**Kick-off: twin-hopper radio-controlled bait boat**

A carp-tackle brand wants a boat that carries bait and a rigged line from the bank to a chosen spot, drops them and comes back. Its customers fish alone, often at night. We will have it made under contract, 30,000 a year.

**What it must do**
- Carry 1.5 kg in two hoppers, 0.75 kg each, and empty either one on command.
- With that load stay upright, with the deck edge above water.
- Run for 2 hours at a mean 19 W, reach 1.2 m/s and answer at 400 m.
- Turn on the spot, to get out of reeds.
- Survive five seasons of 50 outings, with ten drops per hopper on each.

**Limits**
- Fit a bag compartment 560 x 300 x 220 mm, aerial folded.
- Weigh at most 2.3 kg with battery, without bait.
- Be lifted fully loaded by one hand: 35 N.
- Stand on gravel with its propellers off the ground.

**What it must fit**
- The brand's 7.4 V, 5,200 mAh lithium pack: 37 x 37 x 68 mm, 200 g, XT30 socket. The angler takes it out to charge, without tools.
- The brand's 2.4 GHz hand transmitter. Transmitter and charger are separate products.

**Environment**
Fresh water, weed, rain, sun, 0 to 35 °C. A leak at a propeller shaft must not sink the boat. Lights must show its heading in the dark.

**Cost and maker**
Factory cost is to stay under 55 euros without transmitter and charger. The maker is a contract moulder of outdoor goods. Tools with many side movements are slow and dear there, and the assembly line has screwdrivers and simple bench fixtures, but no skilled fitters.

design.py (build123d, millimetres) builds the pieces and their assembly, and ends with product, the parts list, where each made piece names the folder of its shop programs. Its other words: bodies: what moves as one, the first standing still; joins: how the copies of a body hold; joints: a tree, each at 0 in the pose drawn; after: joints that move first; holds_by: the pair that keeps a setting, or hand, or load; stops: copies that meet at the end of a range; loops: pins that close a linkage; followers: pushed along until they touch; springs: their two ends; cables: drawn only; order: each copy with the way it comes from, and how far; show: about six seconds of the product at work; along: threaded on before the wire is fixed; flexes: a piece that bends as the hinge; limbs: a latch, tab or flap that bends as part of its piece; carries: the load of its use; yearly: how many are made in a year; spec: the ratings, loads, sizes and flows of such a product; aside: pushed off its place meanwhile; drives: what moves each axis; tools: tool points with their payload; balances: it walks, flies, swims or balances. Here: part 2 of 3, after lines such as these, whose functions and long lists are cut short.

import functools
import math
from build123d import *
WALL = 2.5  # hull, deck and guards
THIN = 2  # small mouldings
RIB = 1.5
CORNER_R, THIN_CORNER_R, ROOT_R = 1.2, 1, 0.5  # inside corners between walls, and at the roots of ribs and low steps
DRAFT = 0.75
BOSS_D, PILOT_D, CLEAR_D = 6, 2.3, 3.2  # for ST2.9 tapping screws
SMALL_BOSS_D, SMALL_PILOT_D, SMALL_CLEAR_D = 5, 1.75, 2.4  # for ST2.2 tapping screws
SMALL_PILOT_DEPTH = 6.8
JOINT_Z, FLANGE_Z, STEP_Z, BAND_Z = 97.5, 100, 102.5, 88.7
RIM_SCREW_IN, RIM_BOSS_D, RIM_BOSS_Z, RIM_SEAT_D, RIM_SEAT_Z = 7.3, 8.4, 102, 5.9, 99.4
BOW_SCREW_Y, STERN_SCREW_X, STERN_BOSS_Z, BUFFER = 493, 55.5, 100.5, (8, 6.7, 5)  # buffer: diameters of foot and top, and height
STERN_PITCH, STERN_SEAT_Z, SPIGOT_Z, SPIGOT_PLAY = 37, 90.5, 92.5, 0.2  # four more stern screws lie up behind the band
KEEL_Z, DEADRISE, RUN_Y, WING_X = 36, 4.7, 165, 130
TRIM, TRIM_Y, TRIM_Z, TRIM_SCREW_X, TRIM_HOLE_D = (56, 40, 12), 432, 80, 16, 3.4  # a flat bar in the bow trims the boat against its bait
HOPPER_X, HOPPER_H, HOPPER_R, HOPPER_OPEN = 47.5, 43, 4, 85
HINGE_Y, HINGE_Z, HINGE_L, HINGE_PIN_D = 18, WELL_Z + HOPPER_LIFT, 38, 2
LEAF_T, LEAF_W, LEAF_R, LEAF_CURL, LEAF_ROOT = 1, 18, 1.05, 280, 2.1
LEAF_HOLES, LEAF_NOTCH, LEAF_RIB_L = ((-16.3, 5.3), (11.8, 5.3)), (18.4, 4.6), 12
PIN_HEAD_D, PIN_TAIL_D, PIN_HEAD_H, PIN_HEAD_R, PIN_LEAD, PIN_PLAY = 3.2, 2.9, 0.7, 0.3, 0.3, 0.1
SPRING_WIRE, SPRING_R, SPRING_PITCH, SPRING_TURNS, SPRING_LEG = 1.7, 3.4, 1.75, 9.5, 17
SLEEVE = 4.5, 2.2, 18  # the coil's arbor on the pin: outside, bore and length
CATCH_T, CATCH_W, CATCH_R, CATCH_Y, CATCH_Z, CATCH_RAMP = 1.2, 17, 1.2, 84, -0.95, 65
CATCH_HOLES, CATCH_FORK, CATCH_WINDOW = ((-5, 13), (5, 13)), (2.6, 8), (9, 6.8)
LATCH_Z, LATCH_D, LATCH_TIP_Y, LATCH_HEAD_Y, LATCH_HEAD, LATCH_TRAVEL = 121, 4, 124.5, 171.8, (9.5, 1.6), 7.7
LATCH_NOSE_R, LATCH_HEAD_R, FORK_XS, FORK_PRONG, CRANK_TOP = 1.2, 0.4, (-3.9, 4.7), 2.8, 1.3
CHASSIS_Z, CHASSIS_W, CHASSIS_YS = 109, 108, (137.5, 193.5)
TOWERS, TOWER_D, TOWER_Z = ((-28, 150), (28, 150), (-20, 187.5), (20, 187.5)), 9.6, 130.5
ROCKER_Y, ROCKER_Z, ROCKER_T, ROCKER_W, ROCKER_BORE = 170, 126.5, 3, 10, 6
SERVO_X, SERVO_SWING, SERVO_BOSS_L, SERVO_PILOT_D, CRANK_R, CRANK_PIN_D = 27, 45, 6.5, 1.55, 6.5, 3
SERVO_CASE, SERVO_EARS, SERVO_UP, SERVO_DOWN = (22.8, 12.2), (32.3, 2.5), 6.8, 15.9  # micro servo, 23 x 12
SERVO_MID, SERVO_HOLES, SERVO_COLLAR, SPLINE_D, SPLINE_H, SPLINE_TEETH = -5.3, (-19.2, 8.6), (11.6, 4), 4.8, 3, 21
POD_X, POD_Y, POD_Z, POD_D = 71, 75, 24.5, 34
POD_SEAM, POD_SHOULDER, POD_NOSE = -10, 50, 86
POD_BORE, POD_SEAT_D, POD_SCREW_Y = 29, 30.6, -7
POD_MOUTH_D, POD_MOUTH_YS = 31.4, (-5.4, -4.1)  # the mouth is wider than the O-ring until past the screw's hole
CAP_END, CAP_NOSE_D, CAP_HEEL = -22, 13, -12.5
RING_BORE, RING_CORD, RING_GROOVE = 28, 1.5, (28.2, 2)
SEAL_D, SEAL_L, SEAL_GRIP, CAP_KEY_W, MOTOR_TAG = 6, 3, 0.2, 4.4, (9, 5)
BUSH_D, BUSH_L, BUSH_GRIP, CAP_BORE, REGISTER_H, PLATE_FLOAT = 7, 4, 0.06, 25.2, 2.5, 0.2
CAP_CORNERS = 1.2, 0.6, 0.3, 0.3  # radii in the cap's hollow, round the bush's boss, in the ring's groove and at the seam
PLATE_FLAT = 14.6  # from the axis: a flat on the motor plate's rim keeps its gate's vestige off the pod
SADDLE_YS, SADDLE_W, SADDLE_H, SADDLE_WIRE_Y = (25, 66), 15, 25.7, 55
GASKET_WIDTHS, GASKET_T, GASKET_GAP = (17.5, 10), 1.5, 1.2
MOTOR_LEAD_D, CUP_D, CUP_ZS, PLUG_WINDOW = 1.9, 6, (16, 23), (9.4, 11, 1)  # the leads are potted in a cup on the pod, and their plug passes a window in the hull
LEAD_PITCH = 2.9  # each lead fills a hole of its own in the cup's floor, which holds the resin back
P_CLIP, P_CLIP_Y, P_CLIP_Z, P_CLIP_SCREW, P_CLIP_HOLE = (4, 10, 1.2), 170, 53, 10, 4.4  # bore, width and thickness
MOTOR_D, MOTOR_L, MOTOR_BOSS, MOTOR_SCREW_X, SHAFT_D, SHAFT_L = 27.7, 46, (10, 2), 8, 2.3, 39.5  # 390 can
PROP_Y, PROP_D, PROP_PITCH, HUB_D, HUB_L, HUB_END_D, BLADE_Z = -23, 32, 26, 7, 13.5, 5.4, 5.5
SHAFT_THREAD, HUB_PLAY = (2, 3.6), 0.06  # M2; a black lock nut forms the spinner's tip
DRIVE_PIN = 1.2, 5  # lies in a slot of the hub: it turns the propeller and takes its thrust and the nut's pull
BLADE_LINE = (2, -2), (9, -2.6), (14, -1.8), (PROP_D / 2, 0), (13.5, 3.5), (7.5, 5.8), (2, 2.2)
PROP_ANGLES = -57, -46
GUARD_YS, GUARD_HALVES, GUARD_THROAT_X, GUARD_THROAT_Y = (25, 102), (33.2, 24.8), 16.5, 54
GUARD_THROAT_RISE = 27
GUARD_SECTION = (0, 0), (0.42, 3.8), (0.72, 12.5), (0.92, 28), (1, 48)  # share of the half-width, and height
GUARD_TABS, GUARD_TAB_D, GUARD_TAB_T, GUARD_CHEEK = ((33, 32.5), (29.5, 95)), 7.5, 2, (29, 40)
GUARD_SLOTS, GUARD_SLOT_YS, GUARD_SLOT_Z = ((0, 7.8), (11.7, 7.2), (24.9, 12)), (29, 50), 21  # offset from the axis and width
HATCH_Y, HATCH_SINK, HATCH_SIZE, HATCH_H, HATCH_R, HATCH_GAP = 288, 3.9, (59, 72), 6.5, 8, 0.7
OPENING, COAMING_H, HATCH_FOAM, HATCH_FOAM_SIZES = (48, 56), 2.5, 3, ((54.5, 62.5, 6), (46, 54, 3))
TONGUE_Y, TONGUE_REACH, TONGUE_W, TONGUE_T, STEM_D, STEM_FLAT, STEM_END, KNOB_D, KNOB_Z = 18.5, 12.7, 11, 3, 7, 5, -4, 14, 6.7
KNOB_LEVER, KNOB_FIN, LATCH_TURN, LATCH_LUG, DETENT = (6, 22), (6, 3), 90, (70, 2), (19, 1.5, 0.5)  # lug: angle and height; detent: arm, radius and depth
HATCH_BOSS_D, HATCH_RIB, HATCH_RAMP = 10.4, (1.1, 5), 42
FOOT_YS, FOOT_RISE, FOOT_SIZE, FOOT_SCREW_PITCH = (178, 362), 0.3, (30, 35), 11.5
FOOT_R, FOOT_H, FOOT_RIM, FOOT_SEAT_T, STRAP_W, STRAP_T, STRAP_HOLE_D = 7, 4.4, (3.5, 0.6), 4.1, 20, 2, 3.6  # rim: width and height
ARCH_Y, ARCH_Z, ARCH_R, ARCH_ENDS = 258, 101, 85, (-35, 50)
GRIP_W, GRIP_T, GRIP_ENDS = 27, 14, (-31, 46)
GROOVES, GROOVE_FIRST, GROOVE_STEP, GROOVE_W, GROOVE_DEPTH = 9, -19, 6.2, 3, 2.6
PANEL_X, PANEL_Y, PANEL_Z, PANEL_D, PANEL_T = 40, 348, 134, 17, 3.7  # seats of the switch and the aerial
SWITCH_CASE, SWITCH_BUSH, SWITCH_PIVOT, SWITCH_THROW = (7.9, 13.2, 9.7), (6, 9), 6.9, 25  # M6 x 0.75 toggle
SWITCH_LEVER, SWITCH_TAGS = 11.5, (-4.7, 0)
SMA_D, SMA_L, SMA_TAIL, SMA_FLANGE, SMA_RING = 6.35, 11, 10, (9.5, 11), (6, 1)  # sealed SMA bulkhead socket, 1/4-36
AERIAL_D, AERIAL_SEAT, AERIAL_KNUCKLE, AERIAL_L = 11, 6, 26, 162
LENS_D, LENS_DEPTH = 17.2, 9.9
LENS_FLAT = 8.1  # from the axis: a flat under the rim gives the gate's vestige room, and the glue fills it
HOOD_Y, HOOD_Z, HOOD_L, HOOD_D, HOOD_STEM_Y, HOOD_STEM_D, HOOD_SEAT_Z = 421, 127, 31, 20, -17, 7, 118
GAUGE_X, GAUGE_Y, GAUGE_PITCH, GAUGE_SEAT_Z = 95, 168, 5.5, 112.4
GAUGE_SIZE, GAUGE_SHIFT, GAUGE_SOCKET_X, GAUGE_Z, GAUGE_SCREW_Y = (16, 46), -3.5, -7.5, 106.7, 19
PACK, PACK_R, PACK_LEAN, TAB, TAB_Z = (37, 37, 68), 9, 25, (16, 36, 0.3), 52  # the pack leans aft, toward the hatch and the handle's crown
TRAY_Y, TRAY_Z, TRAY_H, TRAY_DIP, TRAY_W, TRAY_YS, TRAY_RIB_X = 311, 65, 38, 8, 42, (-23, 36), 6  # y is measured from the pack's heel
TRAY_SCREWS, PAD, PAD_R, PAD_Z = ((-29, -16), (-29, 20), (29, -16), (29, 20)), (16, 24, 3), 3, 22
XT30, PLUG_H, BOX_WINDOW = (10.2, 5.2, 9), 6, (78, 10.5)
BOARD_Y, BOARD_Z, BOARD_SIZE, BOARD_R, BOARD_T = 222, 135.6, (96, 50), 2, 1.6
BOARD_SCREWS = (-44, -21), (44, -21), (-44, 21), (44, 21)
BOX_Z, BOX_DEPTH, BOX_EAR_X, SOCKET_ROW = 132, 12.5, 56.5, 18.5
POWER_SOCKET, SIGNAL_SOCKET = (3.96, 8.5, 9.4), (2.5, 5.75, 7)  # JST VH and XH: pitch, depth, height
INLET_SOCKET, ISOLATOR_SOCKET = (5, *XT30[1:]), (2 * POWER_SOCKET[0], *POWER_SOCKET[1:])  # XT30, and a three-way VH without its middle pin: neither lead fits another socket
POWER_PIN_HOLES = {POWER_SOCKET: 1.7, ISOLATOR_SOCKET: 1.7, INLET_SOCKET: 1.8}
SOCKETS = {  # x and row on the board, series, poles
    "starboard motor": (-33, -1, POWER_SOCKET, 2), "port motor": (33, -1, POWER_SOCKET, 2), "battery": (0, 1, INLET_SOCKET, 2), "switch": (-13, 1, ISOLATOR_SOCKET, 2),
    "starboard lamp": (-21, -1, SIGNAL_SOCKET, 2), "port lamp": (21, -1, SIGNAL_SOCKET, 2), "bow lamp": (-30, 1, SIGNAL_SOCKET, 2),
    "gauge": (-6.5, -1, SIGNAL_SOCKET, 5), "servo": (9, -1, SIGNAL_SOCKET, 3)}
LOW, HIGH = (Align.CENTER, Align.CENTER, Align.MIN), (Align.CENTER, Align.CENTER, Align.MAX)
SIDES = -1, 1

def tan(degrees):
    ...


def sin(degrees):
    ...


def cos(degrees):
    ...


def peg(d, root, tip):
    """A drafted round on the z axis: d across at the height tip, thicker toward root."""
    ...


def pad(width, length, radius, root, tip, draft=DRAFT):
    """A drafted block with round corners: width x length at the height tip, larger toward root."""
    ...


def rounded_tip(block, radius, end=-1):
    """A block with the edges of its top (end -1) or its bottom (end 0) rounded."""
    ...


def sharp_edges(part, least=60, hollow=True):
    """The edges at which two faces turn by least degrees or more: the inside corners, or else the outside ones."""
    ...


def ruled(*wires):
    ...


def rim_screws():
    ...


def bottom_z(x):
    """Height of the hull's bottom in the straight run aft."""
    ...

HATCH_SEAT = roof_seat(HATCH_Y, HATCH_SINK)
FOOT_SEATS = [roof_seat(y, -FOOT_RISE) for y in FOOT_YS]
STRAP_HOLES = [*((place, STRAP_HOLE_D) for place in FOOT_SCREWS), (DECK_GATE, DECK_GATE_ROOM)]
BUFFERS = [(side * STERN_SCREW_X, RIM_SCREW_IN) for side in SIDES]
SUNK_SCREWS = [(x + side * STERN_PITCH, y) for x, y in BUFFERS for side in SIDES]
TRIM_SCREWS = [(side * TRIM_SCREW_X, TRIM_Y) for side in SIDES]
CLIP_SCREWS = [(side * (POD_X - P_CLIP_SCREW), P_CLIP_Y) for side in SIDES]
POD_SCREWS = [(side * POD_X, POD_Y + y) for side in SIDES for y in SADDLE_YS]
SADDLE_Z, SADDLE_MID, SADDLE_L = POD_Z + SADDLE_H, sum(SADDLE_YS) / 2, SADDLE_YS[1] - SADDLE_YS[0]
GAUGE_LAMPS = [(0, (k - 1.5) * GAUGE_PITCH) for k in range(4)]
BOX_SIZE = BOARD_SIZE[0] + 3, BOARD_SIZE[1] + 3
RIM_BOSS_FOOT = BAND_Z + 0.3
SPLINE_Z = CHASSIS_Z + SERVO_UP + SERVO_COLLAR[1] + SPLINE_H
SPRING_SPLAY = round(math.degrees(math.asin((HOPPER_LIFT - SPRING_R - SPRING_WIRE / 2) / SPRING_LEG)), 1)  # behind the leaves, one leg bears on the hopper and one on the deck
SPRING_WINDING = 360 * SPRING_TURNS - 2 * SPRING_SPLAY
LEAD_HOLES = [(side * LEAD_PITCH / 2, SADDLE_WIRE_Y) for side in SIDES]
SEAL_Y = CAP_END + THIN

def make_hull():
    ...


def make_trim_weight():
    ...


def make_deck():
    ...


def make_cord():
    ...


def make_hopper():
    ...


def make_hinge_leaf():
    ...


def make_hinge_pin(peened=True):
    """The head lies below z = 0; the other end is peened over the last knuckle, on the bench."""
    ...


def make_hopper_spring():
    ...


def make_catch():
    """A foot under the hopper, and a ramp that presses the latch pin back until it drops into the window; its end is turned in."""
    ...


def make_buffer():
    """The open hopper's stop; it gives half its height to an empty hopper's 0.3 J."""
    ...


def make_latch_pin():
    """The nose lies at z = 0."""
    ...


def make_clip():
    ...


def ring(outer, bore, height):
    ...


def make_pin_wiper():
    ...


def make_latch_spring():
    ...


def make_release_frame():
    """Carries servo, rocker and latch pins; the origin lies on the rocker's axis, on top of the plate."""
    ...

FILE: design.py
def make_crank():
    """The origin lies on the end of the servo's spline."""
    with BuildPart() as crank:
        with BuildSketch(Plane.XY.offset(CRANK_TOP - THIN)):
            SlotCenterPoint((CRANK_R / 2, 0), (CRANK_R, 0), SPLINE_D + 1)
        extrude(amount=THIN)
        with Locations((0, 0, CRANK_TOP)):
            Cylinder(SPLINE_D / 2 + RIB, CRANK_TOP + SPLINE_H - 0.5, align=HIGH)
        with Locations((CRANK_R, 0)):
            add(peg(CRANK_PIN_D - 0.05, CRANK_TOP - 1, ROCKER_Z + ROCKER_T - SPLINE_Z))
        with BuildSketch():  # the servo's 21-tooth spline
            Circle(SPLINE_D / 2 + 0.02)
            with PolarLocations(SPLINE_D / 2, SPLINE_TEETH):
                Rectangle(0.4, 0.28, mode=Mode.SUBTRACT)
        extrude(amount=-SPLINE_H, mode=Mode.SUBTRACT)
        Cylinder(SMALL_CLEAR_D / 2, 2 * SPLINE_H, mode=Mode.SUBTRACT)
    return crank.part


def make_servo():
    with BuildPart() as case:
        with Locations((SERVO_MID, 0, (SERVO_UP - SERVO_DOWN) / 2)):
            Box(*SERVO_CASE, SERVO_UP + SERVO_DOWN)
        fillet(case.edges().filter_by(Axis.Z), 0.6)
        with BuildSketch():
            with Locations((SERVO_MID, 0)):
                RectangleRounded(SERVO_EARS[0], SERVO_CASE[1], 1)
            with Locations(*[(x, 0) for x in SERVO_HOLES]):
                Circle(1.05, mode=Mode.SUBTRACT)
        extrude(amount=SERVO_EARS[1])
        with Locations((0, 0, SERVO_UP)):
            Cylinder(SERVO_COLLAR[0] / 2, SERVO_COLLAR[1], align=LOW)
            with Locations((-6.6, 0)):
                Cylinder(2.8, SERVO_COLLAR[1], align=LOW)
        with Locations((0, 0, SERVO_UP + SERVO_COLLAR[1])):
            Hole(SPLINE_D / 2 + 0.05, 2)
    return case.part


def make_servo_output():
    top = SPLINE_Z - CHASSIS_Z
    with BuildPart() as output:
        with Locations((0, 0, top)):
            Cylinder(SPLINE_D / 2, SPLINE_H + 2, align=HIGH)
            with PolarLocations(SPLINE_D / 2, SPLINE_TEETH):
                Box(0.1 * SPLINE_D, 1.3 * SPLINE_D / SPLINE_TEETH, SPLINE_H - 0.4, align=HIGH, mode=Mode.SUBTRACT)
            Hole(1, SPLINE_H + 1)
    return output.part


def pod_body(inner):
    """The pod as a solid, or its bore; the axis is y, and the motor's face lies at y = 0."""
    with BuildPart() as body:
        with BuildSketch():
            with BuildLine():
                if inner:
                    mouth, seat, radius, nose = POD_MOUTH_D / 2, POD_SEAT_D / 2, POD_BORE / 2 - POD_SHOULDER * tan(0.55), POD_NOSE - 4.5
                    Polyline((0, nose), (0, POD_SEAM - 1), (mouth + 0.3, POD_SEAM - 1), (mouth + 0.3, POD_SEAM), (mouth, POD_SEAM + 0.8), (mouth, POD_MOUTH_YS[0]),
                             (seat, POD_MOUTH_YS[1]), (seat, 0), (POD_BORE / 2, 0), (radius, POD_SHOULDER))
                else:
                    radius, nose = POD_D / 2, POD_NOSE
                    Polyline((0, nose), (0, POD_SEAM), (radius, POD_SEAM), (radius, POD_SHOULDER))
                ogive = TangentArc((radius, POD_SHOULDER), (1.2, nose), tangent=(0, 1))
                Line(ogive @ 1, (0, nose))
            make_face()
        revolve(axis=Axis.Y)
    return body.part.rotate(Axis.Y, 90)


def make_pod():
    inner = SADDLE_W - 2 * RIB
    with BuildPart() as saddle:
        with Locations((0, SADDLE_MID)):
            add(pad(SADDLE_W, SADDLE_L + SADDLE_W, SADDLE_W / 2 - 0.5, 0, SADDLE_H - GASKET_GAP))
            add(pad(inner - 0.6, SADDLE_L + inner - 0.6, inner / 2 - 0.8, SADDLE_H, 1), mode=Mode.SUBTRACT)
        with Locations(*[(0, y) for y in SADDLE_YS]):
            add(peg(BOSS_D, 0.5, SADDLE_H))
        with Locations((0, SADDLE_WIRE_Y)):
            add(peg(CUP_D + 2 * RIB, 0.5, CUP_ZS[1]))
    with BuildPart() as pod:
        add(pod_body(False))
        add(saddle.part)
        add(pod_body(True), mode=Mode.SUBTRACT)
        with Locations(*[(0, y) for y in SADDLE_YS]):
            add(peg(PILOT_D, SADDLE_H + 1, SADDLE_H - 8), mode=Mode.SUBTRACT)
        with Locations((0, SADDLE_WIRE_Y)):
            add(peg(CUP_D, SADDLE_H, CUP_ZS[0]), mode=Mode.SUBTRACT)
        with Locations(*LEAD_HOLES):
            add(peg(MOTOR_LEAD_D, CUP_ZS[0] + 0.5, CUP_ZS[0] - 2 * THIN), mode=Mode.SUBTRACT)
        with Locations((0, POD_SCREW_Y)):
            add(peg(SMALL_CLEAR_D, SADDLE_H, POD_D / 4), mode=Mode.SUBTRACT)
    return pod.part


def make_pod_cap():
    """Seal and bush sit in one bore, so that the shaft runs true in the seal."""
    radius, spigot, land, nose = POD_D / 2, POD_MOUTH_D / 2 - 0.08, POD_SEAT_D / 2 - 0.08, CAP_NOSE_D / 2
    root, groove, face = RING_GROOVE[0] / 2, -THIN - RING_GROOVE[1], -THIN
    seal, seat, bush = SEAL_Y + SEAL_L, (SEAL_D - SEAL_GRIP) / 2, (BUSH_D - BUSH_GRIP) / 2
    with BuildPart() as cap:
        with BuildSketch() as profile:
            with BuildLine():
                Polyline((radius - 0.05, CAP_HEEL), (radius, POD_SEAM), (spigot, POD_SEAM), (spigot - 0.08, POD_MOUTH_YS[0] - 0.1), (land, POD_MOUTH_YS[1] - 0.3), (land - 0.02, groove),
                         (root + 0.03, groove), (root, face - 0.3), (root - 0.3, face), (CAP_BORE / 2 + 0.3, face), (CAP_BORE / 2, face - 0.3), (CAP_BORE / 2 - 0.2, POD_SEAM - 1.5),
                         (bush + 4.2, POD_SEAM - 3), (bush + 2.6, seal + 2.2), (bush + 1.7, seal + 2.2), (bush + 1.6, seal + BUSH_L), (bush + 0.3, seal + BUSH_L), (bush, seal + BUSH_L - 0.4),
                         (bush, seal), (seat + 0.2, seal), (seat, seal - 0.4), (seat, SEAL_Y), (SHAFT_D / 2 + 0.25, SEAL_Y), (SHAFT_D / 2 + 0.2, CAP_END), (nose - 2, CAP_END))
                tip = TangentArc((nose - 2, CAP_END), (nose, CAP_END + 1.8), tangent=(1, 0))
                neck = Spline(tip @ 1, (nose + 2, CAP_END + 6.4), tangents=[tip % 1, (1, 0.35)])
                Spline(neck @ 1, (radius - 2.5, CAP_HEEL - 1.7), (radius - 0.05, CAP_HEEL), tangents=[(1, 0.3), (0.1, 1)])
            make_face()
            for corner, size in zip(((CAP_BORE / 2, POD_SEAM - 1.5), (bush + 1.7, seal + 2.2), (root, groove), (spigot, POD_SEAM)), CAP_CORNERS):
                fillet(profile.vertices().sort_by_distance(corner)[0], size)
        revolve(axis=Axis.Y)
        with Locations(Location((0, 0, root - 3), (90, 0, 0))):  # takes the lock screw and keys the motor plate
            add(pad(CAP_KEY_W, 4.6, 0.5, -POD_SEAM + 3, -face))
        with Locations((0, POD_SCREW_Y, radius)):
            Hole(SMALL_PILOT_D / 2, SMALL_PILOT_DEPTH + 0.2)
    return cap.part


def make_motor_plate():
    """The origin lies on the motor's face, with z astern. The plate floats, so that the cap's bush lines the motor up; the cap's key lies in the register's gap."""
    with BuildPart() as register:
        with Locations((0, 0, THIN)):
            Cone(CAP_BORE / 2 - PLATE_FLOAT, CAP_BORE / 2 - PLATE_FLOAT - REGISTER_H * tan(DRAFT), REGISTER_H, align=LOW)
        chamfer(register.edges().group_by(Axis.Z)[-1], 0.3)
        add(peg(CAP_BORE - 2 * RIB, THIN + REGISTER_H + 1, 1), mode=Mode.SUBTRACT)
        with Locations((0, CAP_BORE / 2)):
            add(pad(CAP_KEY_W + 0.3, 3 * CAP_KEY_W, 0.5, THIN + REGISTER_H + 1, 1), mode=Mode.SUBTRACT)
    with BuildPart() as plate:
        Cylinder(POD_SEAT_D / 2 - PLATE_FLOAT, THIN, align=LOW)
        split(bisect_by=Plane.XZ.offset(PLATE_FLAT), keep=Keep.BOTTOM)
        add(register.part)
        Hole(MOTOR_BOSS[0] / 2 + 0.08)
        with Locations(*[(side * MOTOR_SCREW_X, 0) for side in SIDES]):
            Hole(1.4)
    return plate.part


def make_motor():
    cap = 5.5
    with BuildPart() as motor:
        Cylinder(MOTOR_D / 2, MOTOR_L - cap, align=HIGH)
        fillet(motor.edges().group_by(Axis.Z)[-1], 0.9)
        Cylinder(MOTOR_D / 2 - 0.5, MOTOR_L, align=HIGH)
        Cylinder(MOTOR_BOSS[0] / 2, MOTOR_BOSS[1], align=LOW)
        with Locations((0, 0, -MOTOR_L)):
            Cylinder(MOTOR_BOSS[0] / 2, 2.5, align=HIGH)
            with Locations(*[(side * MOTOR_TAG[0], 0) for side in SIDES]):
                Box(0.4, 2.8, MOTOR_TAG[1], align=HIGH)
        Cylinder(SHAFT_D / 2 + 0.02, 12, mode=Mode.SUBTRACT)
        with Locations(*[(side * MOTOR_SCREW_X, 0) for side in SIDES]):
            Cylinder(1.25, 8, mode=Mode.SUBTRACT)
        with Locations(*[(0, side * MOTOR_D / 2, -9) for side in SIDES]):
            Box(9.5, 4, 8, mode=Mode.SUBTRACT)
    return motor.part


def make_motor_shaft():
    with BuildPart() as shaft:
        with Locations((0, 0, SHAFT_L - SHAFT_THREAD[1])):
            Cylinder(SHAFT_D / 2, SHAFT_L - SHAFT_THREAD[1] + 5.9, align=HIGH)
            Cylinder(SHAFT_THREAD[0] / 2, SHAFT_THREAD[1], align=LOW)
        chamfer(shaft.edges().group_by(Axis.Z)[-1], 0.2)
        with Locations((0, 0, DRIVE_PIN[0] / 2 - PROP_Y)):
            Cylinder(DRIVE_PIN[0] / 2, 2 * SHAFT_D, rotation=(90, 0, 0), mode=Mode.SUBTRACT)
    return shaft.part


def make_drive_pin():
    with BuildPart() as pin:
        Cylinder(DRIVE_PIN[0] / 2, DRIVE_PIN[1], align=LOW)
        chamfer(pin.edges().filter_by(GeomType.CIRCLE), DRIVE_PIN[0] / 10)
    return pin.part


def make_shaft_bush():
    with BuildPart() as bush:
        add(ring(BUSH_D, SHAFT_D + 0.03, BUSH_L))
        chamfer(bush.edges().filter_by(GeomType.CIRCLE), 0.25)
    return bush.part


def make_shaft_seal():
    """The open side, z = 0, faces the water, which presses the first lip on; grease lies between the two lips."""
    shaft, outside = SHAFT_D / 2, SEAL_D / 2
    lip = shaft - SEAL_GRIP / 2
    with BuildPart() as seal:
        with BuildSketch(Plane.XZ):
            Polygon((outside, 0), (outside, SEAL_L), (shaft + 0.3, SEAL_L), (lip, 2.5), (shaft + 0.05, 2.3), (shaft + 0.4, 2.1), (lip, 0.7), (shaft + 0.1, 0.4),
                    (shaft + 0.5, 0.4), (shaft + 0.9, 1.8), (outside - 0.6, 1.8), (outside - 0.6, 0), align=None)
        revolve(axis=Axis.Z)
    return seal.part

def make_propeller():
    """Two blades of constant pitch, right-handed; z runs astern from the hub's front."""
    twist, bore = 160, (SHAFT_D + HUB_PLAY) / 2
    height = PROP_PITCH * twist / 360
    with BuildSketch() as section:
        Polygon((0, 0.8), (-PROP_D / 2 - 1, 2.3), (-PROP_D / 2 - 1, -2.3), (0, -0.8), (PROP_D / 2 + 1, -2.3), (PROP_D / 2 + 1, 2.3), align=None)
    screw = Solid.extrude_linear_with_rotation(section.face(), (0, 0, 0), (0, 0, height), twist)
    with BuildPart() as propeller:
        with BuildSketch() as outline:
            with BuildLine():
                Spline(BLADE_LINE[:4])
                Spline(BLADE_LINE[3:])
                Line(BLADE_LINE[-1], BLADE_LINE[0])
            make_face()
            add(outline.face().rotate(Axis.Z, 180))
        extrude(amount=HUB_L)
        add(Location((0, 0, BLADE_Z - height / 2), (0, 0, -twist / 2)) * screw, mode=Mode.INTERSECT)
        with BuildSketch(Plane.XZ):
            with BuildLine():
                hub = Polyline((HUB_END_D / 2, HUB_L), (bore, HUB_L), (bore, 0.3), (bore + 0.3, 0), (HUB_D / 2 - 0.07, 0), (HUB_D / 2, BLADE_Z), (HUB_D / 2 - 0.05, HUB_L - 4))
                TangentArc(hub @ 1, hub @ 0, tangent=hub % 1)
            make_face()
        revolve(axis=Axis.Z)
        with BuildSketch(Plane.XZ):  # the drive pin's slot
            SlotCenterPoint((0, 0), (0, DRIVE_PIN[0] / 2 - HUB_PLAY / 2), DRIVE_PIN[0] + HUB_PLAY)
        extrude(amount=DRIVE_PIN[1] / 2 + 0.05, both=True, mode=Mode.SUBTRACT)
    return propeller.part


def guard_body(wall, past=2, cheek=GUARD_CHEEK[0], lean=1):
    """The guard's trough as a solid, or the room inside it, running past its ends; the room narrows to a cheek behind each rear tab."""
    wires = []
    for y in (GUARD_YS[0] - past, GUARD_YS[1] + past):
        half = GUARD_HALVES[0] + (GUARD_HALVES[1] - GUARD_HALVES[0]) * (y - GUARD_YS[0]) / (GUARD_YS[1] - GUARD_YS[0])
        top = GUARD_SECTION[-1][1]
        points = [((half - wall) * u, z + wall * (1 - z / top) + wall / 4 * (z == top)) for u, z in GUARD_SECTION]
        with BuildLine() as section:
            trough = Spline([(-x, z) for x, z in points[:0:-1]] + points)
            Line(trough @ 1, trough @ 0)
        wires.append(Plane.XZ.offset(-y) * Wire(section.edges()))
    with BuildPart() as body:
        add(ruled(*wires))
        if wall:
            with Locations(*[(side * (cheek + 10), 0) for side in SIDES]):
                add(pad(20, 2 * (GUARD_CHEEK[1] - (cheek - GUARD_CHEEK[0])), 2, 0, top + 1, lean), mode=Mode.SUBTRACT)
    return body.part


def guard_seat(side):
    """The hull's bottom over a guard."""
    return Location((0, 0, bottom_z(POD_X)), (0, -side * DEADRISE, 0))


def guard_tabs(side):
    return [(hand * x, y, bottom_z(POD_X + side * hand * x) - GUARD_TAB_T) for x, y in GUARD_TABS for hand in SIDES]


def guard_slots():
    rear, front = GUARD_SLOT_YS
    return [Pos(hand * x, (rear + front) / 2) * pad(width - 0.6, front - rear - 0.6, 1.5, -1, GUARD_SLOT_Z, 1) for x, width in GUARD_SLOTS for hand in (SIDES if x else (1,))]


def make_starboard_guard():
    rear, front = GUARD_YS
    top, edges = GUARD_SECTION[-1][1], []
    for z in (-1, top):
        lean = (top - z) * tan(1)
        with BuildLine() as edge:
            flank = (0.7 * GUARD_THROAT_X + lean, GUARD_THROAT_Y + 12 - lean)
            throat = Spline((-GUARD_THROAT_X - lean, front - lean), (-flank[0], flank[1]), (0, GUARD_THROAT_Y - lean), flank, (GUARD_THROAT_X + lean, front - lean))
            Polyline(throat @ 1, (50, front - lean), (50, rear - 0.5 + lean), (-50, rear - 0.5 + lean), (-50, front - lean), throat @ 0)
        edges.append(Pos(0, 0, z) * Wire(edge.edges()))
    with BuildPart() as guard:
        add(guard_body(0))
        add([Pos(x - math.copysign(2, x), y) * pad(GUARD_TAB_D + 4, GUARD_TAB_D, GUARD_TAB_D / 2 - 0.2, top - 1, z) for x, y, z in guard_tabs(1)])
        add(ruled(*edges), mode=Mode.INTERSECT)
        add(guard_body(WALL, 3), mode=Mode.SUBTRACT)
        with Locations(Location((0, GUARD_THROAT_Y + 1, 0), (GUARD_THROAT_RISE, 0, 0))):
            Box(100, 200, 20, align=HIGH, mode=Mode.SUBTRACT)
        with Locations(guard_seat(1)):
            Box(100, 300, 20, align=LOW, mode=Mode.SUBTRACT)
        add(guard_slots(), mode=Mode.SUBTRACT)
        add([Pos(x, y) * peg(4.8, top / 4, z) for x, y, z in guard_tabs(1)], mode=Mode.SUBTRACT)
        add([Pos(x, y) * peg(SMALL_CLEAR_D, z - 1, top) for x, y, z in guard_tabs(1)], mode=Mode.SUBTRACT)
    return guard.part


def make_port_guard():
    return mirror(make_starboard_guard(), Plane.YZ)


def make_pod_gasket():
    with BuildPart() as gasket:
        with BuildSketch():
            SlotCenterToCenter(SADDLE_L, GASKET_WIDTHS[0], rotation=90)
            SlotCenterToCenter(SADDLE_L, GASKET_WIDTHS[1], rotation=90, mode=Mode.SUBTRACT)
        extrude(amount=GASKET_T)
    return gasket.part


def make_potting():
    """Thixotropic resin, poured onto the floor of a pod's cup round the motor's two leads."""
    with BuildPart() as potting:
        add(peg(CUP_D, CUP_ZS[1], CUP_ZS[0]))
        with GridLocations(LEAD_PITCH, 0, 2, 1):
            Hole(MOTOR_LEAD_D / 2)
    return potting.part


def make_cable_clip():
    """A nylon P-clip; the cable runs along y, above x = 0."""
    bore, width, band = P_CLIP
    end, loop = P_CLIP_SCREW + width / 2, bore / 2 + band
    with BuildPart() as clip:
        with BuildSketch(Plane.XZ):
            Rectangle(end, 2 * band, align=Align.MIN)
            with Locations((0, loop)):
                Circle(loop)
                Circle(bore / 2, mode=Mode.SUBTRACT)
        extrude(amount=width / 2, both=True)
        fillet(clip.edges().filter_by(Axis.Z).group_by(Axis.X)[-1], 0.4 * width)
        with Locations((P_CLIP_SCREW, 0)):
            Hole(P_CLIP_HOLE / 2)
    return clip.part


def keyed_stem(root):
    """The stem that a latch tongue is screwed to: two flats at its end key the tongue."""
    with BuildPart() as stem:
        add(peg(STEM_D - 0.2, root, STEM_END))
        with Locations(*[(side * (STEM_FLAT / 2 + 1), 0, -WALL) for side in SIDES]):
            Box(2, STEM_D, STEM_D, align=HIGH, mode=Mode.SUBTRACT)
        add(peg(SMALL_PILOT_D, STEM_END - 1, root - 1.2), mode=Mode.SUBTRACT)
    return stem.part


def lug_sector(start, arc, bore, outside, height):
    """A part of a ring about z; start is measured from y."""
    with BuildPart() as sector:
        with BuildSketch(Plane.YZ.rotated((0, 0, start))):
            with Locations((bore / 2, 0)):
                Rectangle((outside - bore) / 2, height, align=Align.MIN)
        revolve(axis=Axis.Z, revolution_arc=arc)
    return sector.part


def make_hatch():
    """To open it, turn the lever aft, push the hatch 3.5 ahead up its ramp, lift its rear, draw it aft under the handle's crown, and take it off sideways."""
    width, length = HATCH_SIZE
    under = HATCH_H - THIN
    with BuildPart() as hatch:
        add(pad(width - 0.6, length - 0.6, HATCH_R, HATCH_GAP, HATCH_H, 3))
        fillet(hatch.edges().group_by(Axis.Z)[-1], 2.2)
        add(pad(width - 2 * THIN, length - 2 * THIN, HATCH_R - THIN, 0, under, 3), mode=Mode.SUBTRACT)
        thickness, depth = HATCH_RIB  # the ribs carry the tongues' pull out to the gasket
        add(pad(thickness, 2 * TONGUE_Y - STEM_D + 2, 0.3, under + 1, under - depth))
        with GridLocations(0, TONGUE_Y - STEM_D, 1, 3):
            add(pad(HATCH_FOAM_SIZES[1][0] - 1.5, thickness, 0.3, under + 1, under - depth))
        with Locations((0, -TONGUE_Y)):
            add(keyed_stem(under + 1))
        with Locations((0, TONGUE_Y)):
            add(peg(HATCH_BOSS_D, under + 1, -WALL))
            add([peg(STEM_D + 0.1, HATCH_H + 1, 0), peg(STEM_D + 0.1, -WALL - 1, 0)], mode=Mode.SUBTRACT)
            with Locations((0, 0, -WALL)):  # the notch's ends stop the tongue's lug at shut and at open
                add(lug_sector(-LATCH_LUG[0] / 2, LATCH_LUG[0] + LATCH_TURN, STEM_D - 1, HATCH_BOSS_D + 1, LATCH_LUG[1] + 0.2), mode=Mode.SUBTRACT)
            with Locations((0, 0, HATCH_H + DETENT[1] - DETENT[2])):  # dimples for the lever's nib
                with PolarLocations(DETENT[0], 2, 180, 2 * LATCH_TURN):
                    Sphere(DETENT[1] + 0.02, mode=Mode.SUBTRACT)
    return hatch.part


def make_hatch_gasket():
    with BuildPart() as gasket:
        with BuildSketch():
            RectangleRounded(*HATCH_FOAM_SIZES[0])
            RectangleRounded(*HATCH_FOAM_SIZES[1], mode=Mode.SUBTRACT)
        extrude(amount=HATCH_FOAM)
    return gasket.part


def make_latch_knob():
    """The lever points to port when shut. It is a leaf spring, whose nib drops into a dimple of the hatch at each end of its turn."""
    (width, reach), (arm, radius, depth) = KNOB_LEVER, DETENT
    with BuildPart() as nib:
        with Locations((-arm, 0, HATCH_H + radius - depth)):
            Sphere(radius)
        split(bisect_by=Plane.XY.offset(KNOB_Z + 0.5), keep=Keep.BOTTOM)
    with BuildPart() as knob:
        add(peg(KNOB_D, KNOB_Z, KNOB_Z + WALL))
        with Locations((-reach / 2, 0)):
            add(pad(reach, width, width / 2 - 0.2, KNOB_Z, KNOB_Z + THIN))
        with Locations((KNOB_FIN[0] / 2 + 0.5 - reach, 0)):  # for the finger
            add(pad(KNOB_FIN[0], RIB, 0.6, KNOB_Z + 1, KNOB_Z + THIN + KNOB_FIN[1], 3))
        add(nib.part)
        add(peg(STEM_D + 4, KNOB_Z - 1, KNOB_Z + 1), mode=Mode.SUBTRACT)  # seat of the O-ring
        add(keyed_stem(KNOB_Z + 1.5))
    return knob.part


def make_latch_tongue():
    """The origin lies on its top, which bears under the deck; the chamfer draws the hatch down on its gasket, and the lug stops its turn."""
    with BuildPart() as tongue:
        with BuildSketch():
            SlotCenterPoint((0, (TONGUE_REACH - TONGUE_W / 2) / 2), (0, 0), TONGUE_W)
        extrude(amount=-TONGUE_T)
        chamfer(tongue.edges().group_by(Axis.Z)[-1], 1.2)
        add(lug_sector(-LATCH_LUG[0] / 2, LATCH_LUG[0], STEM_D + 0.4, HATCH_BOSS_D + 0.6, LATCH_LUG[1]))
        with BuildSketch():
            Circle(STEM_D / 2)
            Rectangle(STEM_FLAT + 0.15, STEM_D, mode=Mode.INTERSECT)
        extrude(amount=STEM_END + WALL, mode=Mode.SUBTRACT)
        Hole(SMALL_CLEAR_D / 2)
    return tongue.part


def strap_line():
    """The middle line of the handle's strap, as y and z from the centre of its arch."""
    def flat(seat, y):
        p = (seat * Pos(0, y, STRAP_T / 2)).position
        return Vector(p.Y - ARCH_Y, p.Z - ARCH_Z)

    reach = FOOT_SIZE[1] / 2
    start, end = (Vector(sin(a), cos(a)) * ARCH_R for a in ARCH_ENDS)
    down, knee = Vector(cos(ARCH_ENDS[1]), -sin(ARCH_ENDS[1])), start - Vector(cos(ARCH_ENDS[0]), -sin(ARCH_ENDS[0])) * 7
    toe, heel = flat(FOOT_SEATS[1], reach - 4.5), flat(FOOT_SEATS[1], 0)
    with BuildLine() as line:
        FilletPolyline(flat(FOOT_SEATS[0], 4.5 - reach), flat(FOOT_SEATS[0], reach + 4), knee, start, radius=4)
        RadiusArc(start, end, ARCH_R)
        FilletPolyline(end, Axis(end, down).intersect(Axis(toe, heel - toe)), toe, radius=8)
    return line.wire()


def strap_band():
    with BuildPart() as band:
        with BuildSketch(Plane.YZ):
            trace(strap_line(), line_width=STRAP_T)
        extrude(amount=STRAP_W / 2, both=True)
    return band.part


def make_handle_strap():
    """Soft webbing: the handle is pushed aside to open the hatch."""
    with BuildPart() as strap:
        add(strap_band())
        for place, d in STRAP_HOLES:
            with Locations(Pos(0, -ARCH_Y, -ARCH_Z) * place):
                Cylinder(d / 2, 3 * STRAP_T, mode=Mode.SUBTRACT)
    return strap.part


def grip_body(width, thickness):
    with BuildPart() as body:
        with BuildSketch(Plane.XZ):
            with Locations((0, ARCH_R)):
                Ellipse(width / 2, thickness / 2)
        revolve(axis=Axis.X, revolution_arc=GRIP_ENDS[1] - GRIP_ENDS[0] + 4)
    return body.part.rotate(Axis.X, -GRIP_ENDS[1] - 2)


def grip_notch(width, depth):
    """A drafted cut across the grip, from its top down to depth below the strap."""
    wide = width / 2 + GRIP_W * tan(2)
    with BuildPart() as notch:
        with BuildSketch(Plane.XY.offset(ARCH_R - depth)):
            Polygon((0, width / 2), (-GRIP_W, wide), (-GRIP_W, -wide), (0, -width / 2), (GRIP_W, -wide), (GRIP_W, wide), align=None)
        extrude(amount=depth + GRIP_T, dir=(0, 0, 1))
    return notch.part


def make_handle_grip():
    with BuildPart() as grooves:
        with Locations(*[Rot(-GROOVE_FIRST - k * GROOVE_STEP, 0, 0) for k in range(GROOVES)]):
            add(grip_notch(GROOVE_W, -0.8))
        add(grip_body(GRIP_W - 2, GRIP_T - 2 * GROOVE_DEPTH), mode=Mode.SUBTRACT)
    with BuildPart() as grip:
        add(grip_body(GRIP_W, GRIP_T))
        add(grooves.part, mode=Mode.SUBTRACT)
        with Locations(Rot(-GRIP_ENDS[0], 0, 0) * Pos(0, -3), Rot(-GRIP_ENDS[1], 0, 0) * Pos(0, 3)):
            add(grip_notch(6, GRIP_T), mode=Mode.SUBTRACT)
        add(strap_band(), mode=Mode.SUBTRACT)
    return grip.part


def foot_room():
    """The hollow of a handle foot, and the notch where the strap leaves it."""
    width, length = FOOT_SIZE
    with BuildPart() as room:
        add(pad(width - 2 * THIN, length - 2 * THIN, FOOT_R - THIN, 0, STRAP_T, 3))
        with Locations((0, length / 2)):
            add(pad(STRAP_W + 0.4, length / 2, 0.5, 0, STRAP_T, 3))
    return room.part


def make_handle_foot():
    width, length = FOOT_SIZE
    with BuildPart() as foot:
        add(pad(width - 0.5, length - 0.5, FOOT_R, 0.1, FOOT_H + FOOT_RIM[1], 3))
        fillet(foot.edges().group_by(Axis.Z)[-1], 1.5)
        add(pad(width - 2 * FOOT_RIM[0], length - 2 * FOOT_RIM[0], FOOT_R - FOOT_RIM[0], FOOT_H + 1, FOOT_H, 30), mode=Mode.SUBTRACT)
        add(foot_room(), mode=Mode.SUBTRACT)
        with Locations(*[(0, side * FOOT_SCREW_PITCH / 2) for side in SIDES]):
            Hole(CLEAR_D / 2)
    return foot.part


def hood_body(inner):
    """The bow lamp's hood as a solid, or the room inside it; the axis is y, with the mouth at y = 0."""
    wall = 1.8 * inner
    mouth, waist = HOOD_D / 2 - wall, (HOOD_D / 2 - 3 - wall, 7 - HOOD_L)
    with BuildPart() as body:
        with BuildSketch():
            with BuildLine():
                lip = [(0, 1), (LENS_D / 2 + 0.05, 1), (LENS_D / 2 + 0.05, -THIN), (mouth - 0.3, -THIN)] if inner else [(0, 0), (mouth, 0)]
                Polyline((0, wall - HOOD_L), *lip, waist)
                Spline(waist, (0, wall - HOOD_L), tangents=[(-0.12, -1), (-1, 0)])
            make_face()
        revolve(axis=Axis.Y)
    return body.part.rotate(Axis.Y, 90)


def make_lamp_hood():
    seat = HOOD_SEAT_Z - HOOD_Z
    with BuildPart() as hood:
        add(hood_body(False))
        with Locations((0, HOOD_STEM_Y)):
            add(peg(HOOD_STEM_D + 3, -1, seat))
            add(peg(HOOD_STEM_D - 0.05, seat + 1, seat - 6))
            add(peg(3.6, seat - 7, 0), mode=Mode.SUBTRACT)
        add(hood_body(True), mode=Mode.SUBTRACT)
    return hood.part


def make_lamp_lens():
    with BuildPart() as lens:
        with BuildSketch(Plane.XZ):
            with BuildLine():
                Polyline((0, 1.2), (0, -THIN), (2.52, -THIN), (2.6, -LENS_DEPTH), (4, -LENS_DEPTH), (4.15, -THIN), (LENS_D / 2, -THIN), (LENS_D / 2, -0.4))  # the sleeve takes a 5 mm LED
                TangentArc((0, 1.2), (LENS_D / 2, -0.4), tangent=(1, 0))
            make_face()
        revolve(axis=Axis.Z)
        split(bisect_by=Plane.ZX.offset(LENS_FLAT), keep=Keep.BOTTOM)
    return lens.part


def make_led(d, height, leads):
    with BuildPart() as led:
        Cylinder(d / 2, height, align=LOW)
        fillet(led.edges().group_by(Axis.Z)[-1], d / 2 - 0.15)
        Cylinder(d / 2 + 0.4, 1, align=LOW)
        with Locations((-1.27, 0), (1.27, 0)):
            Box(0.5, 0.5, leads, align=HIGH)
    return led.part


def make_switch():
    with BuildPart() as switch:
        Box(*SWITCH_CASE, align=HIGH)
        Cylinder(SWITCH_BUSH[0] / 2, SWITCH_BUSH[1], align=LOW)
        with Locations(*[(0, y, -SWITCH_CASE[2]) for y in SWITCH_TAGS]):
            Box(2, 0.8, 4.2, align=HIGH)
        with Locations((0, 0, SWITCH_PIVOT)):
            Sphere(2.2, mode=Mode.SUBTRACT)
            add(pad(2.2, 2.2, 1, 4, 0, SWITCH_THROW / 2 + 1), mode=Mode.SUBTRACT)
    return switch.part


def make_switch_lever():
    with BuildPart() as lever:
        Sphere(2.15)
        Cone(1, 1.5, SWITCH_LEVER, align=LOW)
        with Locations((0, 0, SWITCH_LEVER)):
            Sphere(1.5)
    return lever.part


def make_switch_boot():
    """A rubber boot moulded onto the panel nut; z = 0 is the deck."""
    pivot, bush = SWITCH_PIVOT - PANEL_T, SWITCH_BUSH[1] - PANEL_T
    with BuildPart() as boot:
        Cylinder(6.5, 1.5, align=LOW)
        with BuildSketch():
            RegularPolygon(5.2, 6, major_radius=False)
        extrude(amount=bush)
        with Locations((0, 0, bush)):
            Cone(5, 3.2, 3.5, align=LOW)
        with Locations(Location((0, 0, pivot), (SWITCH_THROW / 2, 0, 0))):
            Cylinder(2.4, SWITCH_LEVER, align=LOW)
            with Locations((0, 0, SWITCH_LEVER)):
                Sphere(2.6)
                Sphere(1.6, mode=Mode.SUBTRACT)
            Cylinder(1.55, SWITCH_LEVER, align=LOW, mode=Mode.SUBTRACT)
        Cylinder(SWITCH_BUSH[0] / 2, bush + 0.8, align=LOW, mode=Mode.SUBTRACT)
    return boot.part


def make_nut(d, flats, height):
    with BuildPart() as nut:
        with BuildSketch():
            RegularPolygon(flats / 2, 6, major_radius=False, rotation=30)
            Circle(d / 2, mode=Mode.SUBTRACT)
        extrude(amount=height)
    return nut.part


def make_dome_nut(d, flats):  # DIN 1587
    dome = flats / 2 - 0.15
    with BuildPart() as nut:
        add(make_nut(d, flats, 0.8 * d))
        Cylinder(dome, 2 * d - dome, align=LOW)
        with Locations((0, 0, 2 * d - dome)):
            Sphere(dome, arc_size1=0, align=LOW)
        Cylinder(d / 2, 1.2 * d, align=LOW, mode=Mode.SUBTRACT)
    return nut.part


def make_aerial_socket():
    with BuildPart() as socket:
        with BuildSketch():
            RegularPolygon(SMA_FLANGE[0] / 2, 6, major_radius=False, rotation=30)
        extrude(amount=-2)
        Cylinder(SMA_D / 2 + 1.2 * SMA_RING[1], 0.8 * SMA_RING[1], align=HIGH, mode=Mode.SUBTRACT)
        Cylinder(2, SMA_TAIL, align=HIGH)
        with Locations((0, 0, -1)):
            Cylinder(SMA_D / 2, SMA_L + 1, align=LOW)
    return socket.part


def make_aerial_base():
    radius = AERIAL_D / 2
    with BuildPart() as base:
        Cylinder(radius, AERIAL_KNUCKLE + radius, align=LOW)
        with BuildSketch(Plane.YZ):
            with Locations((0, AERIAL_KNUCKLE)):
                Rectangle(radius, radius, align=(Align.MAX, Align.MIN))
                Circle(radius, mode=Mode.SUBTRACT)
        extrude(amount=radius, both=True, mode=Mode.SUBTRACT)
        with Locations(*[(side * (radius + 2), 0, AERIAL_KNUCKLE - radius - 0.3) for side in SIDES]):
            Box(AERIAL_D, AERIAL_D, 2 * AERIAL_D, align=LOW, mode=Mode.SUBTRACT)
        with Locations((0, 0, AERIAL_KNUCKLE)):
            Cylinder(1.25, AERIAL_D - 0.4, rotation=(0, 90, 0))
        Cylinder(SMA_D / 2, SMA_L - AERIAL_SEAT, align=LOW, mode=Mode.SUBTRACT)
    return base.part


def make_aerial_whip():
    """The origin lies on the knuckle's pin."""
    radius = AERIAL_D / 2
    with BuildPart() as whip:
        with BuildSketch(Plane.XZ):
            Polygon((0, -radius), (radius, -radius), (radius, 0.1 * AERIAL_L), (radius - 0.6, 0.52 * AERIAL_L), (3, 0.76 * AERIAL_L), (2.7, AERIAL_L), (0, AERIAL_L), align=None)
        revolve(axis=Axis.Z)
        fillet(whip.edges().group_by(Axis.Z)[-1], 2)
        with BuildSketch(Plane.YZ):
            Rectangle(AERIAL_D, radius, align=(Align.CENTER, Align.MAX))
            Circle(radius - 0.05, mode=Mode.SUBTRACT)
            Circle(1.27)
        extrude(amount=radius, both=True, mode=Mode.SUBTRACT)
        Box(4.04, AERIAL_D, AERIAL_D + 0.04, mode=Mode.SUBTRACT)
    return whip.part


def pack_wedge(wall):
    """The V that the pack leans in, or the V that lies wall under it; the origin lies on the tray's underside."""
    return Location((0, 0, -TRAY_DIP), (PACK_LEAN, 0, 0)) * Pos(0, -wall, -wall) * Solid.make_box(2 * TRAY_W, 2 * PACK[2], 2 * PACK[2], Plane((-TRAY_W, 0, 0)))


def tray_room(wall):
    """The tray's box from its rim down past the pack's heel, narrowing as it goes."""
    return Pos(0, sum(TRAY_YS) / 2) * pad(TRAY_W + 2 * wall, TRAY_YS[1] - TRAY_YS[0] + 2 * wall, 3 + wall, TRAY_H + 1, -TRAY_DIP - 3, 0.55)


def make_battery_tray():
    """A box with two ribs, which the pack leans on, and a trough for its heel."""
    length, middle, wall = TRAY_YS[1] - TRAY_YS[0], sum(TRAY_YS) / 2, RIB + (TRAY_H + TRAY_DIP + 3) * tan(0.55)
    with BuildPart() as trough:
        add(tray_room(RIB))
        add(pack_wedge(THIN), mode=Mode.INTERSECT)
        fillet(trough.edges().filter_by(Axis.X).sort_by(Axis.Z)[0], THIN_CORNER_R + THIN)
        split(bisect_by=Plane.XY.offset(1), keep=Keep.BOTTOM)
    with BuildPart() as room:
        add(tray_room(0))
        with Locations((0, 0, THIN)):
            Box(2 * TRAY_W, 2 * length, TRAY_H, align=HIGH, mode=Mode.SUBTRACT)
        with Locations(*[(side * TRAY_RIB_X, middle) for side in SIDES]):
            add(pad(RIB - 0.5, length + 4, 0.3, 1, TRAY_H + 2, 0.55), mode=Mode.SUBTRACT)
    with BuildPart() as tray:
        with Locations((0, middle)):
            add(pad(TRAY_W + 2 * wall, length + 2 * wall, 3 + wall, 1, TRAY_H, 0.55))
            add(pad(2 * TRAY_SCREWS[-1][0] + 10, length + 8, 4, 0, THIN))
        add(trough.part)
        add([*room.solids(), tray_room(0) & pack_wedge(0)], mode=Mode.SUBTRACT)
        fillet(sharp_edges(tray.part), THIN_CORNER_R)
        with Locations(*TRAY_SCREWS):
            Hole(CLEAR_D / 2)
    return tray.part


def make_battery_pad():
    with BuildPart() as foam:
        with BuildSketch():
            RectangleRounded(*PAD[:2], PAD_R)
        extrude(amount=PAD[2])
    return foam.part


def make_battery():
    with BuildPart() as pack:
        with BuildSketch():
            RectangleRounded(*PACK[:2], PACK_R)
        extrude(amount=PACK[2])
        chamfer(pack.edges().filter_by(Plane.XY), 1.5)
    return pack.part


def make_pull_tab():
    """Stuck on the pack's back; its free end stands under the hatch."""
    with BuildPart() as tab:
        with BuildSketch():
            RectangleRounded(*TAB[:2], PAD_R)
        extrude(amount=TAB[2])
    return tab.part


def make_socket(width, depth, height):
    """A shrouded header; its cut corner keys the plug."""
    with BuildPart() as socket:
        Box(width, depth, height, align=LOW)
        with BuildSketch(Plane.XY.offset(THIN)) as mouth:
            Rectangle(width - 1.6, depth - 1.6)
            chamfer(mouth.vertices().group_by(Axis.Y)[-1].sort_by(Axis.X)[-1], 1)
        extrude(amount=height, mode=Mode.SUBTRACT)
    return socket.part


def make_plug(width, depth, height):
    with BuildPart() as plug:
        with BuildSketch(Plane.XY.offset(THIN)) as nose:
            Rectangle(width - 1.6, depth - 1.6)
            chamfer(nose.vertices().group_by(Axis.Y)[-1].sort_by(Axis.X)[-1], 1)
        extrude(amount=height - THIN)
        with Locations((0, 0, height)):
            Box(width, depth, PLUG_H, align=LOW)
    return plug.part


def make_main_board():
    with BuildPart() as board:
        with BuildSketch():
            RectangleRounded(*BOARD_SIZE, BOARD_R)
            with Locations(*BOARD_SCREWS):
                Circle(SMALL_CLEAR_D / 2, mode=Mode.SUBTRACT)
            for kind, hole in POWER_PIN_HOLES.items():
                with Locations(*[(x, row * SOCKET_ROW) for x, row, series, _ in SOCKETS.values() if series == kind]):
                    with GridLocations(kind[0], 0, 2, 1):
                        Circle(hole / 2, mode=Mode.SUBTRACT)
        extrude(amount=BOARD_T)
    return board.part


def make_gauge_board():
    """The origin lies under the middle of the row of lamps."""
    with BuildPart() as board:
        with BuildSketch():
            with Locations((GAUGE_SHIFT, 0)):
                RectangleRounded(*GAUGE_SIZE, BOARD_R)
            with Locations(*[(0, side * GAUGE_SCREW_Y) for side in SIDES]):
                Circle(SMALL_CLEAR_D / 2, mode=Mode.SUBTRACT)
        extrude(amount=BOARD_T)
    return board.part


def make_board_cover():
    """The origin lies in the middle of its rim; the plugs reach their sockets through two windows."""
    with BuildPart() as cover:
        add(rounded_tip(pad(BOX_SIZE[0] + 2 * RIB - 0.3, BOX_SIZE[1] + 2 * RIB - 0.3, 2 + RIB, 0, -BOX_DEPTH), THIN_CORNER_R + RIB, 0))
        with BuildSketch():
            SlotCenterToCenter(2 * BOX_EAR_X, 9)
        extrude(amount=-THIN)
        add(rounded_tip(pad(BOX_SIZE[0] - 0.3, BOX_SIZE[1] - 0.3, 2, 1, RIB - BOX_DEPTH), THIN_CORNER_R, 0), mode=Mode.SUBTRACT)
        with BuildSketch():
            with Locations(*[(0, side * SOCKET_ROW) for side in SIDES]):
                RectangleRounded(*BOX_WINDOW, 1.5)
            with Locations(*[(side * BOX_EAR_X, 0) for side in SIDES]):
                Circle(SMALL_CLEAR_D / 2)
        extrude(amount=-BOX_DEPTH, mode=Mode.SUBTRACT)
    return cover.part


def make_screw(d, length, head_d, head_h, tapping=False):
    """A pan head screw with a cross recess."""
    point = 0.8 * d if tapping else 0.12 * d
    with BuildPart() as screw:
        Cylinder(head_d / 2, head_h, align=LOW)
        fillet(screw.edges().group_by(Axis.Z)[-1], 0.52 * head_h)
        Cylinder(d / 2, length - point, align=HIGH)
        with Locations((0, 0, -length)):
            Cone(0.1 * d if tapping else 0.38 * d, d / 2, point, align=LOW)
        with BuildSketch(Plane.XY.offset(head_h)):
            Rectangle(d, d / 4)
            Rectangle(d / 4, d)
        extrude(amount=-0.55 * head_h, mode=Mode.SUBTRACT)
    return screw.part


def make_o_ring(bore, cord):
    with BuildPart() as o_ring:
        Torus((bore + cord) / 2, cord / 2)
    return o_ring.part


def socket_size(series, poles):
    pitch, depth, height = series
    return XT30 if series == INLET_SOCKET else (pitch * (poles - 1) + 4.7, depth, height)


# Places; of each pair, port comes first
ASTERN, AHEAD, OVER = Rot(90, 0, 0), Rot(-90, 0, 0), Rot(0, 180, 0)
PODS = [Pos(side * POD_X, POD_Y, POD_Z) for side in SIDES]
HINGES = [Pos(side * HOPPER_X, HINGE_Y, HINGE_Z) for side in SIDES]
CATCHES = [hinge * Pos(0, CATCH_Y, CATCH_Z) for hinge in HINGES]
COILS = [hinge * Plane((SPRING_PITCH * SPRING_WINDING / 720, 0, 0), (0, -sin(SPRING_SPLAY), -cos(SPRING_SPLAY)), (-1, 0, 0)).location for hinge in HINGES]
SHAFTS = [at * ASTERN * Rot(0, 0, angle) for at, angle in zip(PODS, PROP_ANGLES)]
CLIPS = [Location((side * POD_X, P_CLIP_Y, P_CLIP_Z), 90 + 90 * side) for side in SIDES]
LATCHES = [Pos(side * HOPPER_X, 0, LATCH_Z) * AHEAD for side in SIDES]
SERVO = Pos(SERVO_X, ROCKER_Y, CHASSIS_Z)
SPLINE = Pos(SERVO_X, ROCKER_Y, SPLINE_Z)
KNOB = HATCH_SEAT * Pos(0, TONGUE_Y)
TONGUES = [HATCH_SEAT * Location((0, -TONGUE_Y, -WALL), 180), KNOB * Pos(0, 0, -WALL)]
SWITCH, AERIAL = Pos(PANEL_X, PANEL_Y, PANEL_Z - PANEL_T), Pos(-PANEL_X, PANEL_Y, PANEL_Z - PANEL_T)
KNUCKLE = AERIAL * Pos(0, 0, AERIAL_SEAT + AERIAL_KNUCKLE)
LENS = Pos(0, HOOD_Y, HOOD_Z) * AHEAD
TRAY = Pos(0, TRAY_Y, TRAY_Z)
BATTERY = TRAY * Location((0, 0, -TRAY_DIP), (PACK_LEAN, 0, 0)) * Pos(0, PACK[1] / 2)
BATTERY_SOCKET = BATTERY * Plane((-XT30[2], 0, PACK[2] + XT30[1] / 2), (0, 1, 0), (1, 0, 0)).location
PAD_MIDDLE = (BATTERY * Pos(0, 0, PAD_Z)).position
PAD_X = TRAY_W / 2 + (PAD_MIDDLE.Z - TRAY_Z + TRAY_DIP + 3) * tan(0.55)
PADS = [Location(PAD_MIDDLE + (side * PAD_X, 0, 0), (0, side * 0.55, 0)) * Rot(PACK_LEAN, 0, 0) * Plane((0, 0, 0), (0, 1, 0), (-side, 0, 0)).location for side in SIDES]
BOARD = Pos(0, BOARD_Y, BOARD_Z) * OVER
HEADERS = {name: BOARD * Pos(x, row * SOCKET_ROW, BOARD_T) for name, (x, row, *_) in SOCKETS.items()}
GAUGE = Pos(GAUGE_X, GAUGE_Y, GAUGE_Z - BOARD_T)
GAUGE_HEADER = GAUGE * Location((GAUGE_SOCKET_X, 0, 0), -90) * OVER
GAUGE_LEDS = [Pos(GAUGE_X + x, GAUGE_Y + y, GAUGE_SEAT_Z - 1) for x, y in GAUGE_LAMPS]

HEADER_KINDS = {"Power": (POWER_SOCKET, 2), "Inlet": (INLET_SOCKET, 2), "Isolator": (ISOLATOR_SOCKET, 2), "Lamp": (SIGNAL_SOCKET, 2), "Servo": (SIGNAL_SOCKET, 3), "Gauge": (SIGNAL_SOCKET, 5)}


def headers(kind):
    return [HEADERS[name] for name, entry in SOCKETS.items() if entry[2:] == HEADER_KINDS[kind]] + [GAUGE_HEADER] * (kind == "Gauge")


if __name__ == "__main__":
    hopper, leaf, hinge_pin, hopper_spring, catch = make_hopper(), make_hinge_leaf(), make_hinge_pin(), make_hopper_spring(), make_catch()
    latch_pin, latch_spring, clip, tongue, foot = make_latch_pin(), make_latch_spring(), make_clip(), make_latch_tongue(), make_handle_foot()
    pod, pod_cap, motor_plate, motor, shaft, propeller = make_pod(), make_pod_cap(), make_motor_plate(), make_motor(), make_motor_shaft(), make_propeller()
    shaft_seal, pod_ring, pod_gasket, potting = make_shaft_seal(), make_o_ring(RING_BORE, RING_CORD), make_pod_gasket(), make_potting()
    shaft_bush, drive_pin, sleeve = make_shaft_bush(), make_drive_pin(), ring(*SLEEVE)
    lamp, gauge_lamp, battery_pad = make_led(5, 8.6, 4), make_led(3, 5.2, GAUGE_SEAT_Z - 1 - GAUGE_Z), make_battery_pad()
    screw, short_screw, small_screw = make_screw(2.9, 9.5, 5.5, 2.4, True), make_screw(2.9, 8, 5.5, 2.4, True), make_screw(2.2, 6.5, 4.2, 1.8, True)
    stern_screw, servo_screw = make_screw(2.2, 9.5, 4.2, 1.8, True), make_screw(2, 8, 3.8, 1.66, True)
    sunk_screw, trim_screw = make_screw(2.2, 8, 4.2, 1.8, True), make_screw(2.9, 19, 5.5, 2.4, True)
    buffer, wiper, cable_clip = make_buffer(), make_pin_wiper(), make_cable_clip()
    propeller_nut, large_washer = make_nut(SHAFT_THREAD[0], 4, 2.2), ring(9, 3.2, 0.8)
    motor_screw, handle_screw, handle_nut, washer = make_screw(2.5, 5, 5, 2.1), make_screw(3, 12, 5.6, 2.4), make_dome_nut(3, 5.5), ring(7, 3.2, 0.5)
    socket = {kind: make_socket(*socket_size(*entry)) for kind, entry in HEADER_KINDS.items()}
    plug = {kind: make_plug(*socket_size(*entry)) for kind, entry in HEADER_KINDS.items()}
    assembly = Compound(children=[
        Pos() * make_hull(),  # Hull-1
        Pos() * make_deck(),  # Deck-1
        Pos(0, 0, (JOINT_Z + STEP_Z - WALL) / 2) * make_cord(),  # Rim seal-1
        *[Pos(x, y, RIM_SEAT_Z) * short_screw for x, y in rim_screws()],  # Rim screw
        *[Pos(x, y, RIM_BOSS_FOOT) * OVER * stern_screw for x, y in BUFFERS],  # Stern screw
        *[Pos(x, y, STERN_SEAT_Z) * OVER * sunk_screw for x, y in SUNK_SCREWS],  # Sunk screw
        *[Pos(x, y, STERN_BOSS_Z) * OVER * buffer for x, y in BUFFERS],  # Buffer
        Pos(0, TRIM_Y, TRIM_Z) * make_trim_weight(),  # Trim weight-1
        *[Pos(x, y, TRIM_Z + TRIM[2]) * trim_screw for x, y in TRIM_SCREWS],  # Trim screw
        *[at * pod for at in PODS],  # Pod
        *[at * pod_cap for at in PODS],  # Pod cap
        *[at * ASTERN * motor_plate for at in PODS],  # Motor plate
        *[at * ASTERN * motor for at in PODS],  # Motor
        *[at * shaft for at in SHAFTS],  # Motor shaft
        *[at * ASTERN * Pos(side * MOTOR_SCREW_X, 0, THIN) * motor_screw for at in PODS for side in SIDES],  # Motor screw
        *[at * ASTERN * Pos(0, 0, THIN + RING_GROOVE[1] / 2) * pod_ring for at in PODS],  # Pod ring
        *[at * Pos(0, SEAL_Y) * AHEAD * shaft_seal for at in PODS],  # Shaft seal
        *[at * Pos(0, SEAL_Y + SEAL_L) * AHEAD * shaft_bush for at in PODS],  # Shaft bush
        *[at * Pos(0, POD_SCREW_Y, POD_D / 2) * small_screw for at in PODS],  # Cap screw
        *[at * Pos(0, DRIVE_PIN[1] / 2, DRIVE_PIN[0] / 2 - PROP_Y) * ASTERN * drive_pin for at in SHAFTS],  # Drive pin
        *[at * Pos(0, 0, -PROP_Y) * propeller for at in SHAFTS],  # Propeller
        *[at * Pos(0, PROP_Y - HUB_L) * ASTERN * propeller_nut for at in PODS],  # Propeller nut
        *[at * Pos(0, SADDLE_MID, SADDLE_H - GASKET_T) * pod_gasket for at in PODS],  # Pod gasket
        *[at * Pos(0, SADDLE_WIRE_Y) * potting for at in PODS],  # Potting
        *[Pos(x, y, SADDLE_Z + WALL) * screw for x, y in POD_SCREWS],  # Pod screw
        *[at * cable_clip for at in CLIPS],  # Cable clip
        *[Pos(x, y, P_CLIP_Z + 2 * P_CLIP[2]) * large_washer for x, y in CLIP_SCREWS],  # Clip washer
        *[Pos(x, y, P_CLIP_Z + 2 * P_CLIP[2] + 0.8) * screw for x, y in CLIP_SCREWS],  # Clip screw
        Pos(-POD_X, 0, 0) * make_port_guard(),  # Port guard-1
        Pos(POD_X, 0, 0) * make_starboard_guard(),  # Starboard guard-1
        *[Pos(side * POD_X + x, y, z) * OVER * small_screw for side in SIDES for x, y, z in guard_tabs(side)],  # Guard screw
        *[at * hopper for at in HINGES],  # Hopper
        *[at * turn * leaf for turn in (Rot(), OVER) for at in HINGES],  # Hinge leaf
        *[at * Rot(0, -90, 0) * Pos(0, 0, -HINGE_L / 2 - PIN_PLAY) * hinge_pin for at in HINGES],  # Hinge pin
        *[at * hopper_spring for at in COILS],  # Hopper spring
        *[at * Rot(0, 90, 0) * Pos(0, 0, -SLEEVE[2] / 2) * sleeve for at in HINGES],  # Spring sleeve
        *[at * turn * Pos(x, y, -LEAF_R) * small_screw for turn in (Rot(), OVER) for at in HINGES for x, y in LEAF_HOLES],  # Hinge screw
        *[at * catch for at in CATCHES],  # Catch
        *[at * Pos(x, y) * OVER * small_screw for at in CATCHES for x, y in CATCH_HOLES],  # Catch screw
        Pos(0, ROCKER_Y, CHASSIS_Z) * make_release_frame(),  # Release frame-1
        *[Pos(x, y, TOWER_Z - THIN) * OVER * screw for x, y in TOWERS],  # Frame screw
        *[at * Pos(0, 0, LATCH_TIP_Y) * latch_pin for at in LATCHES],  # Latch pin
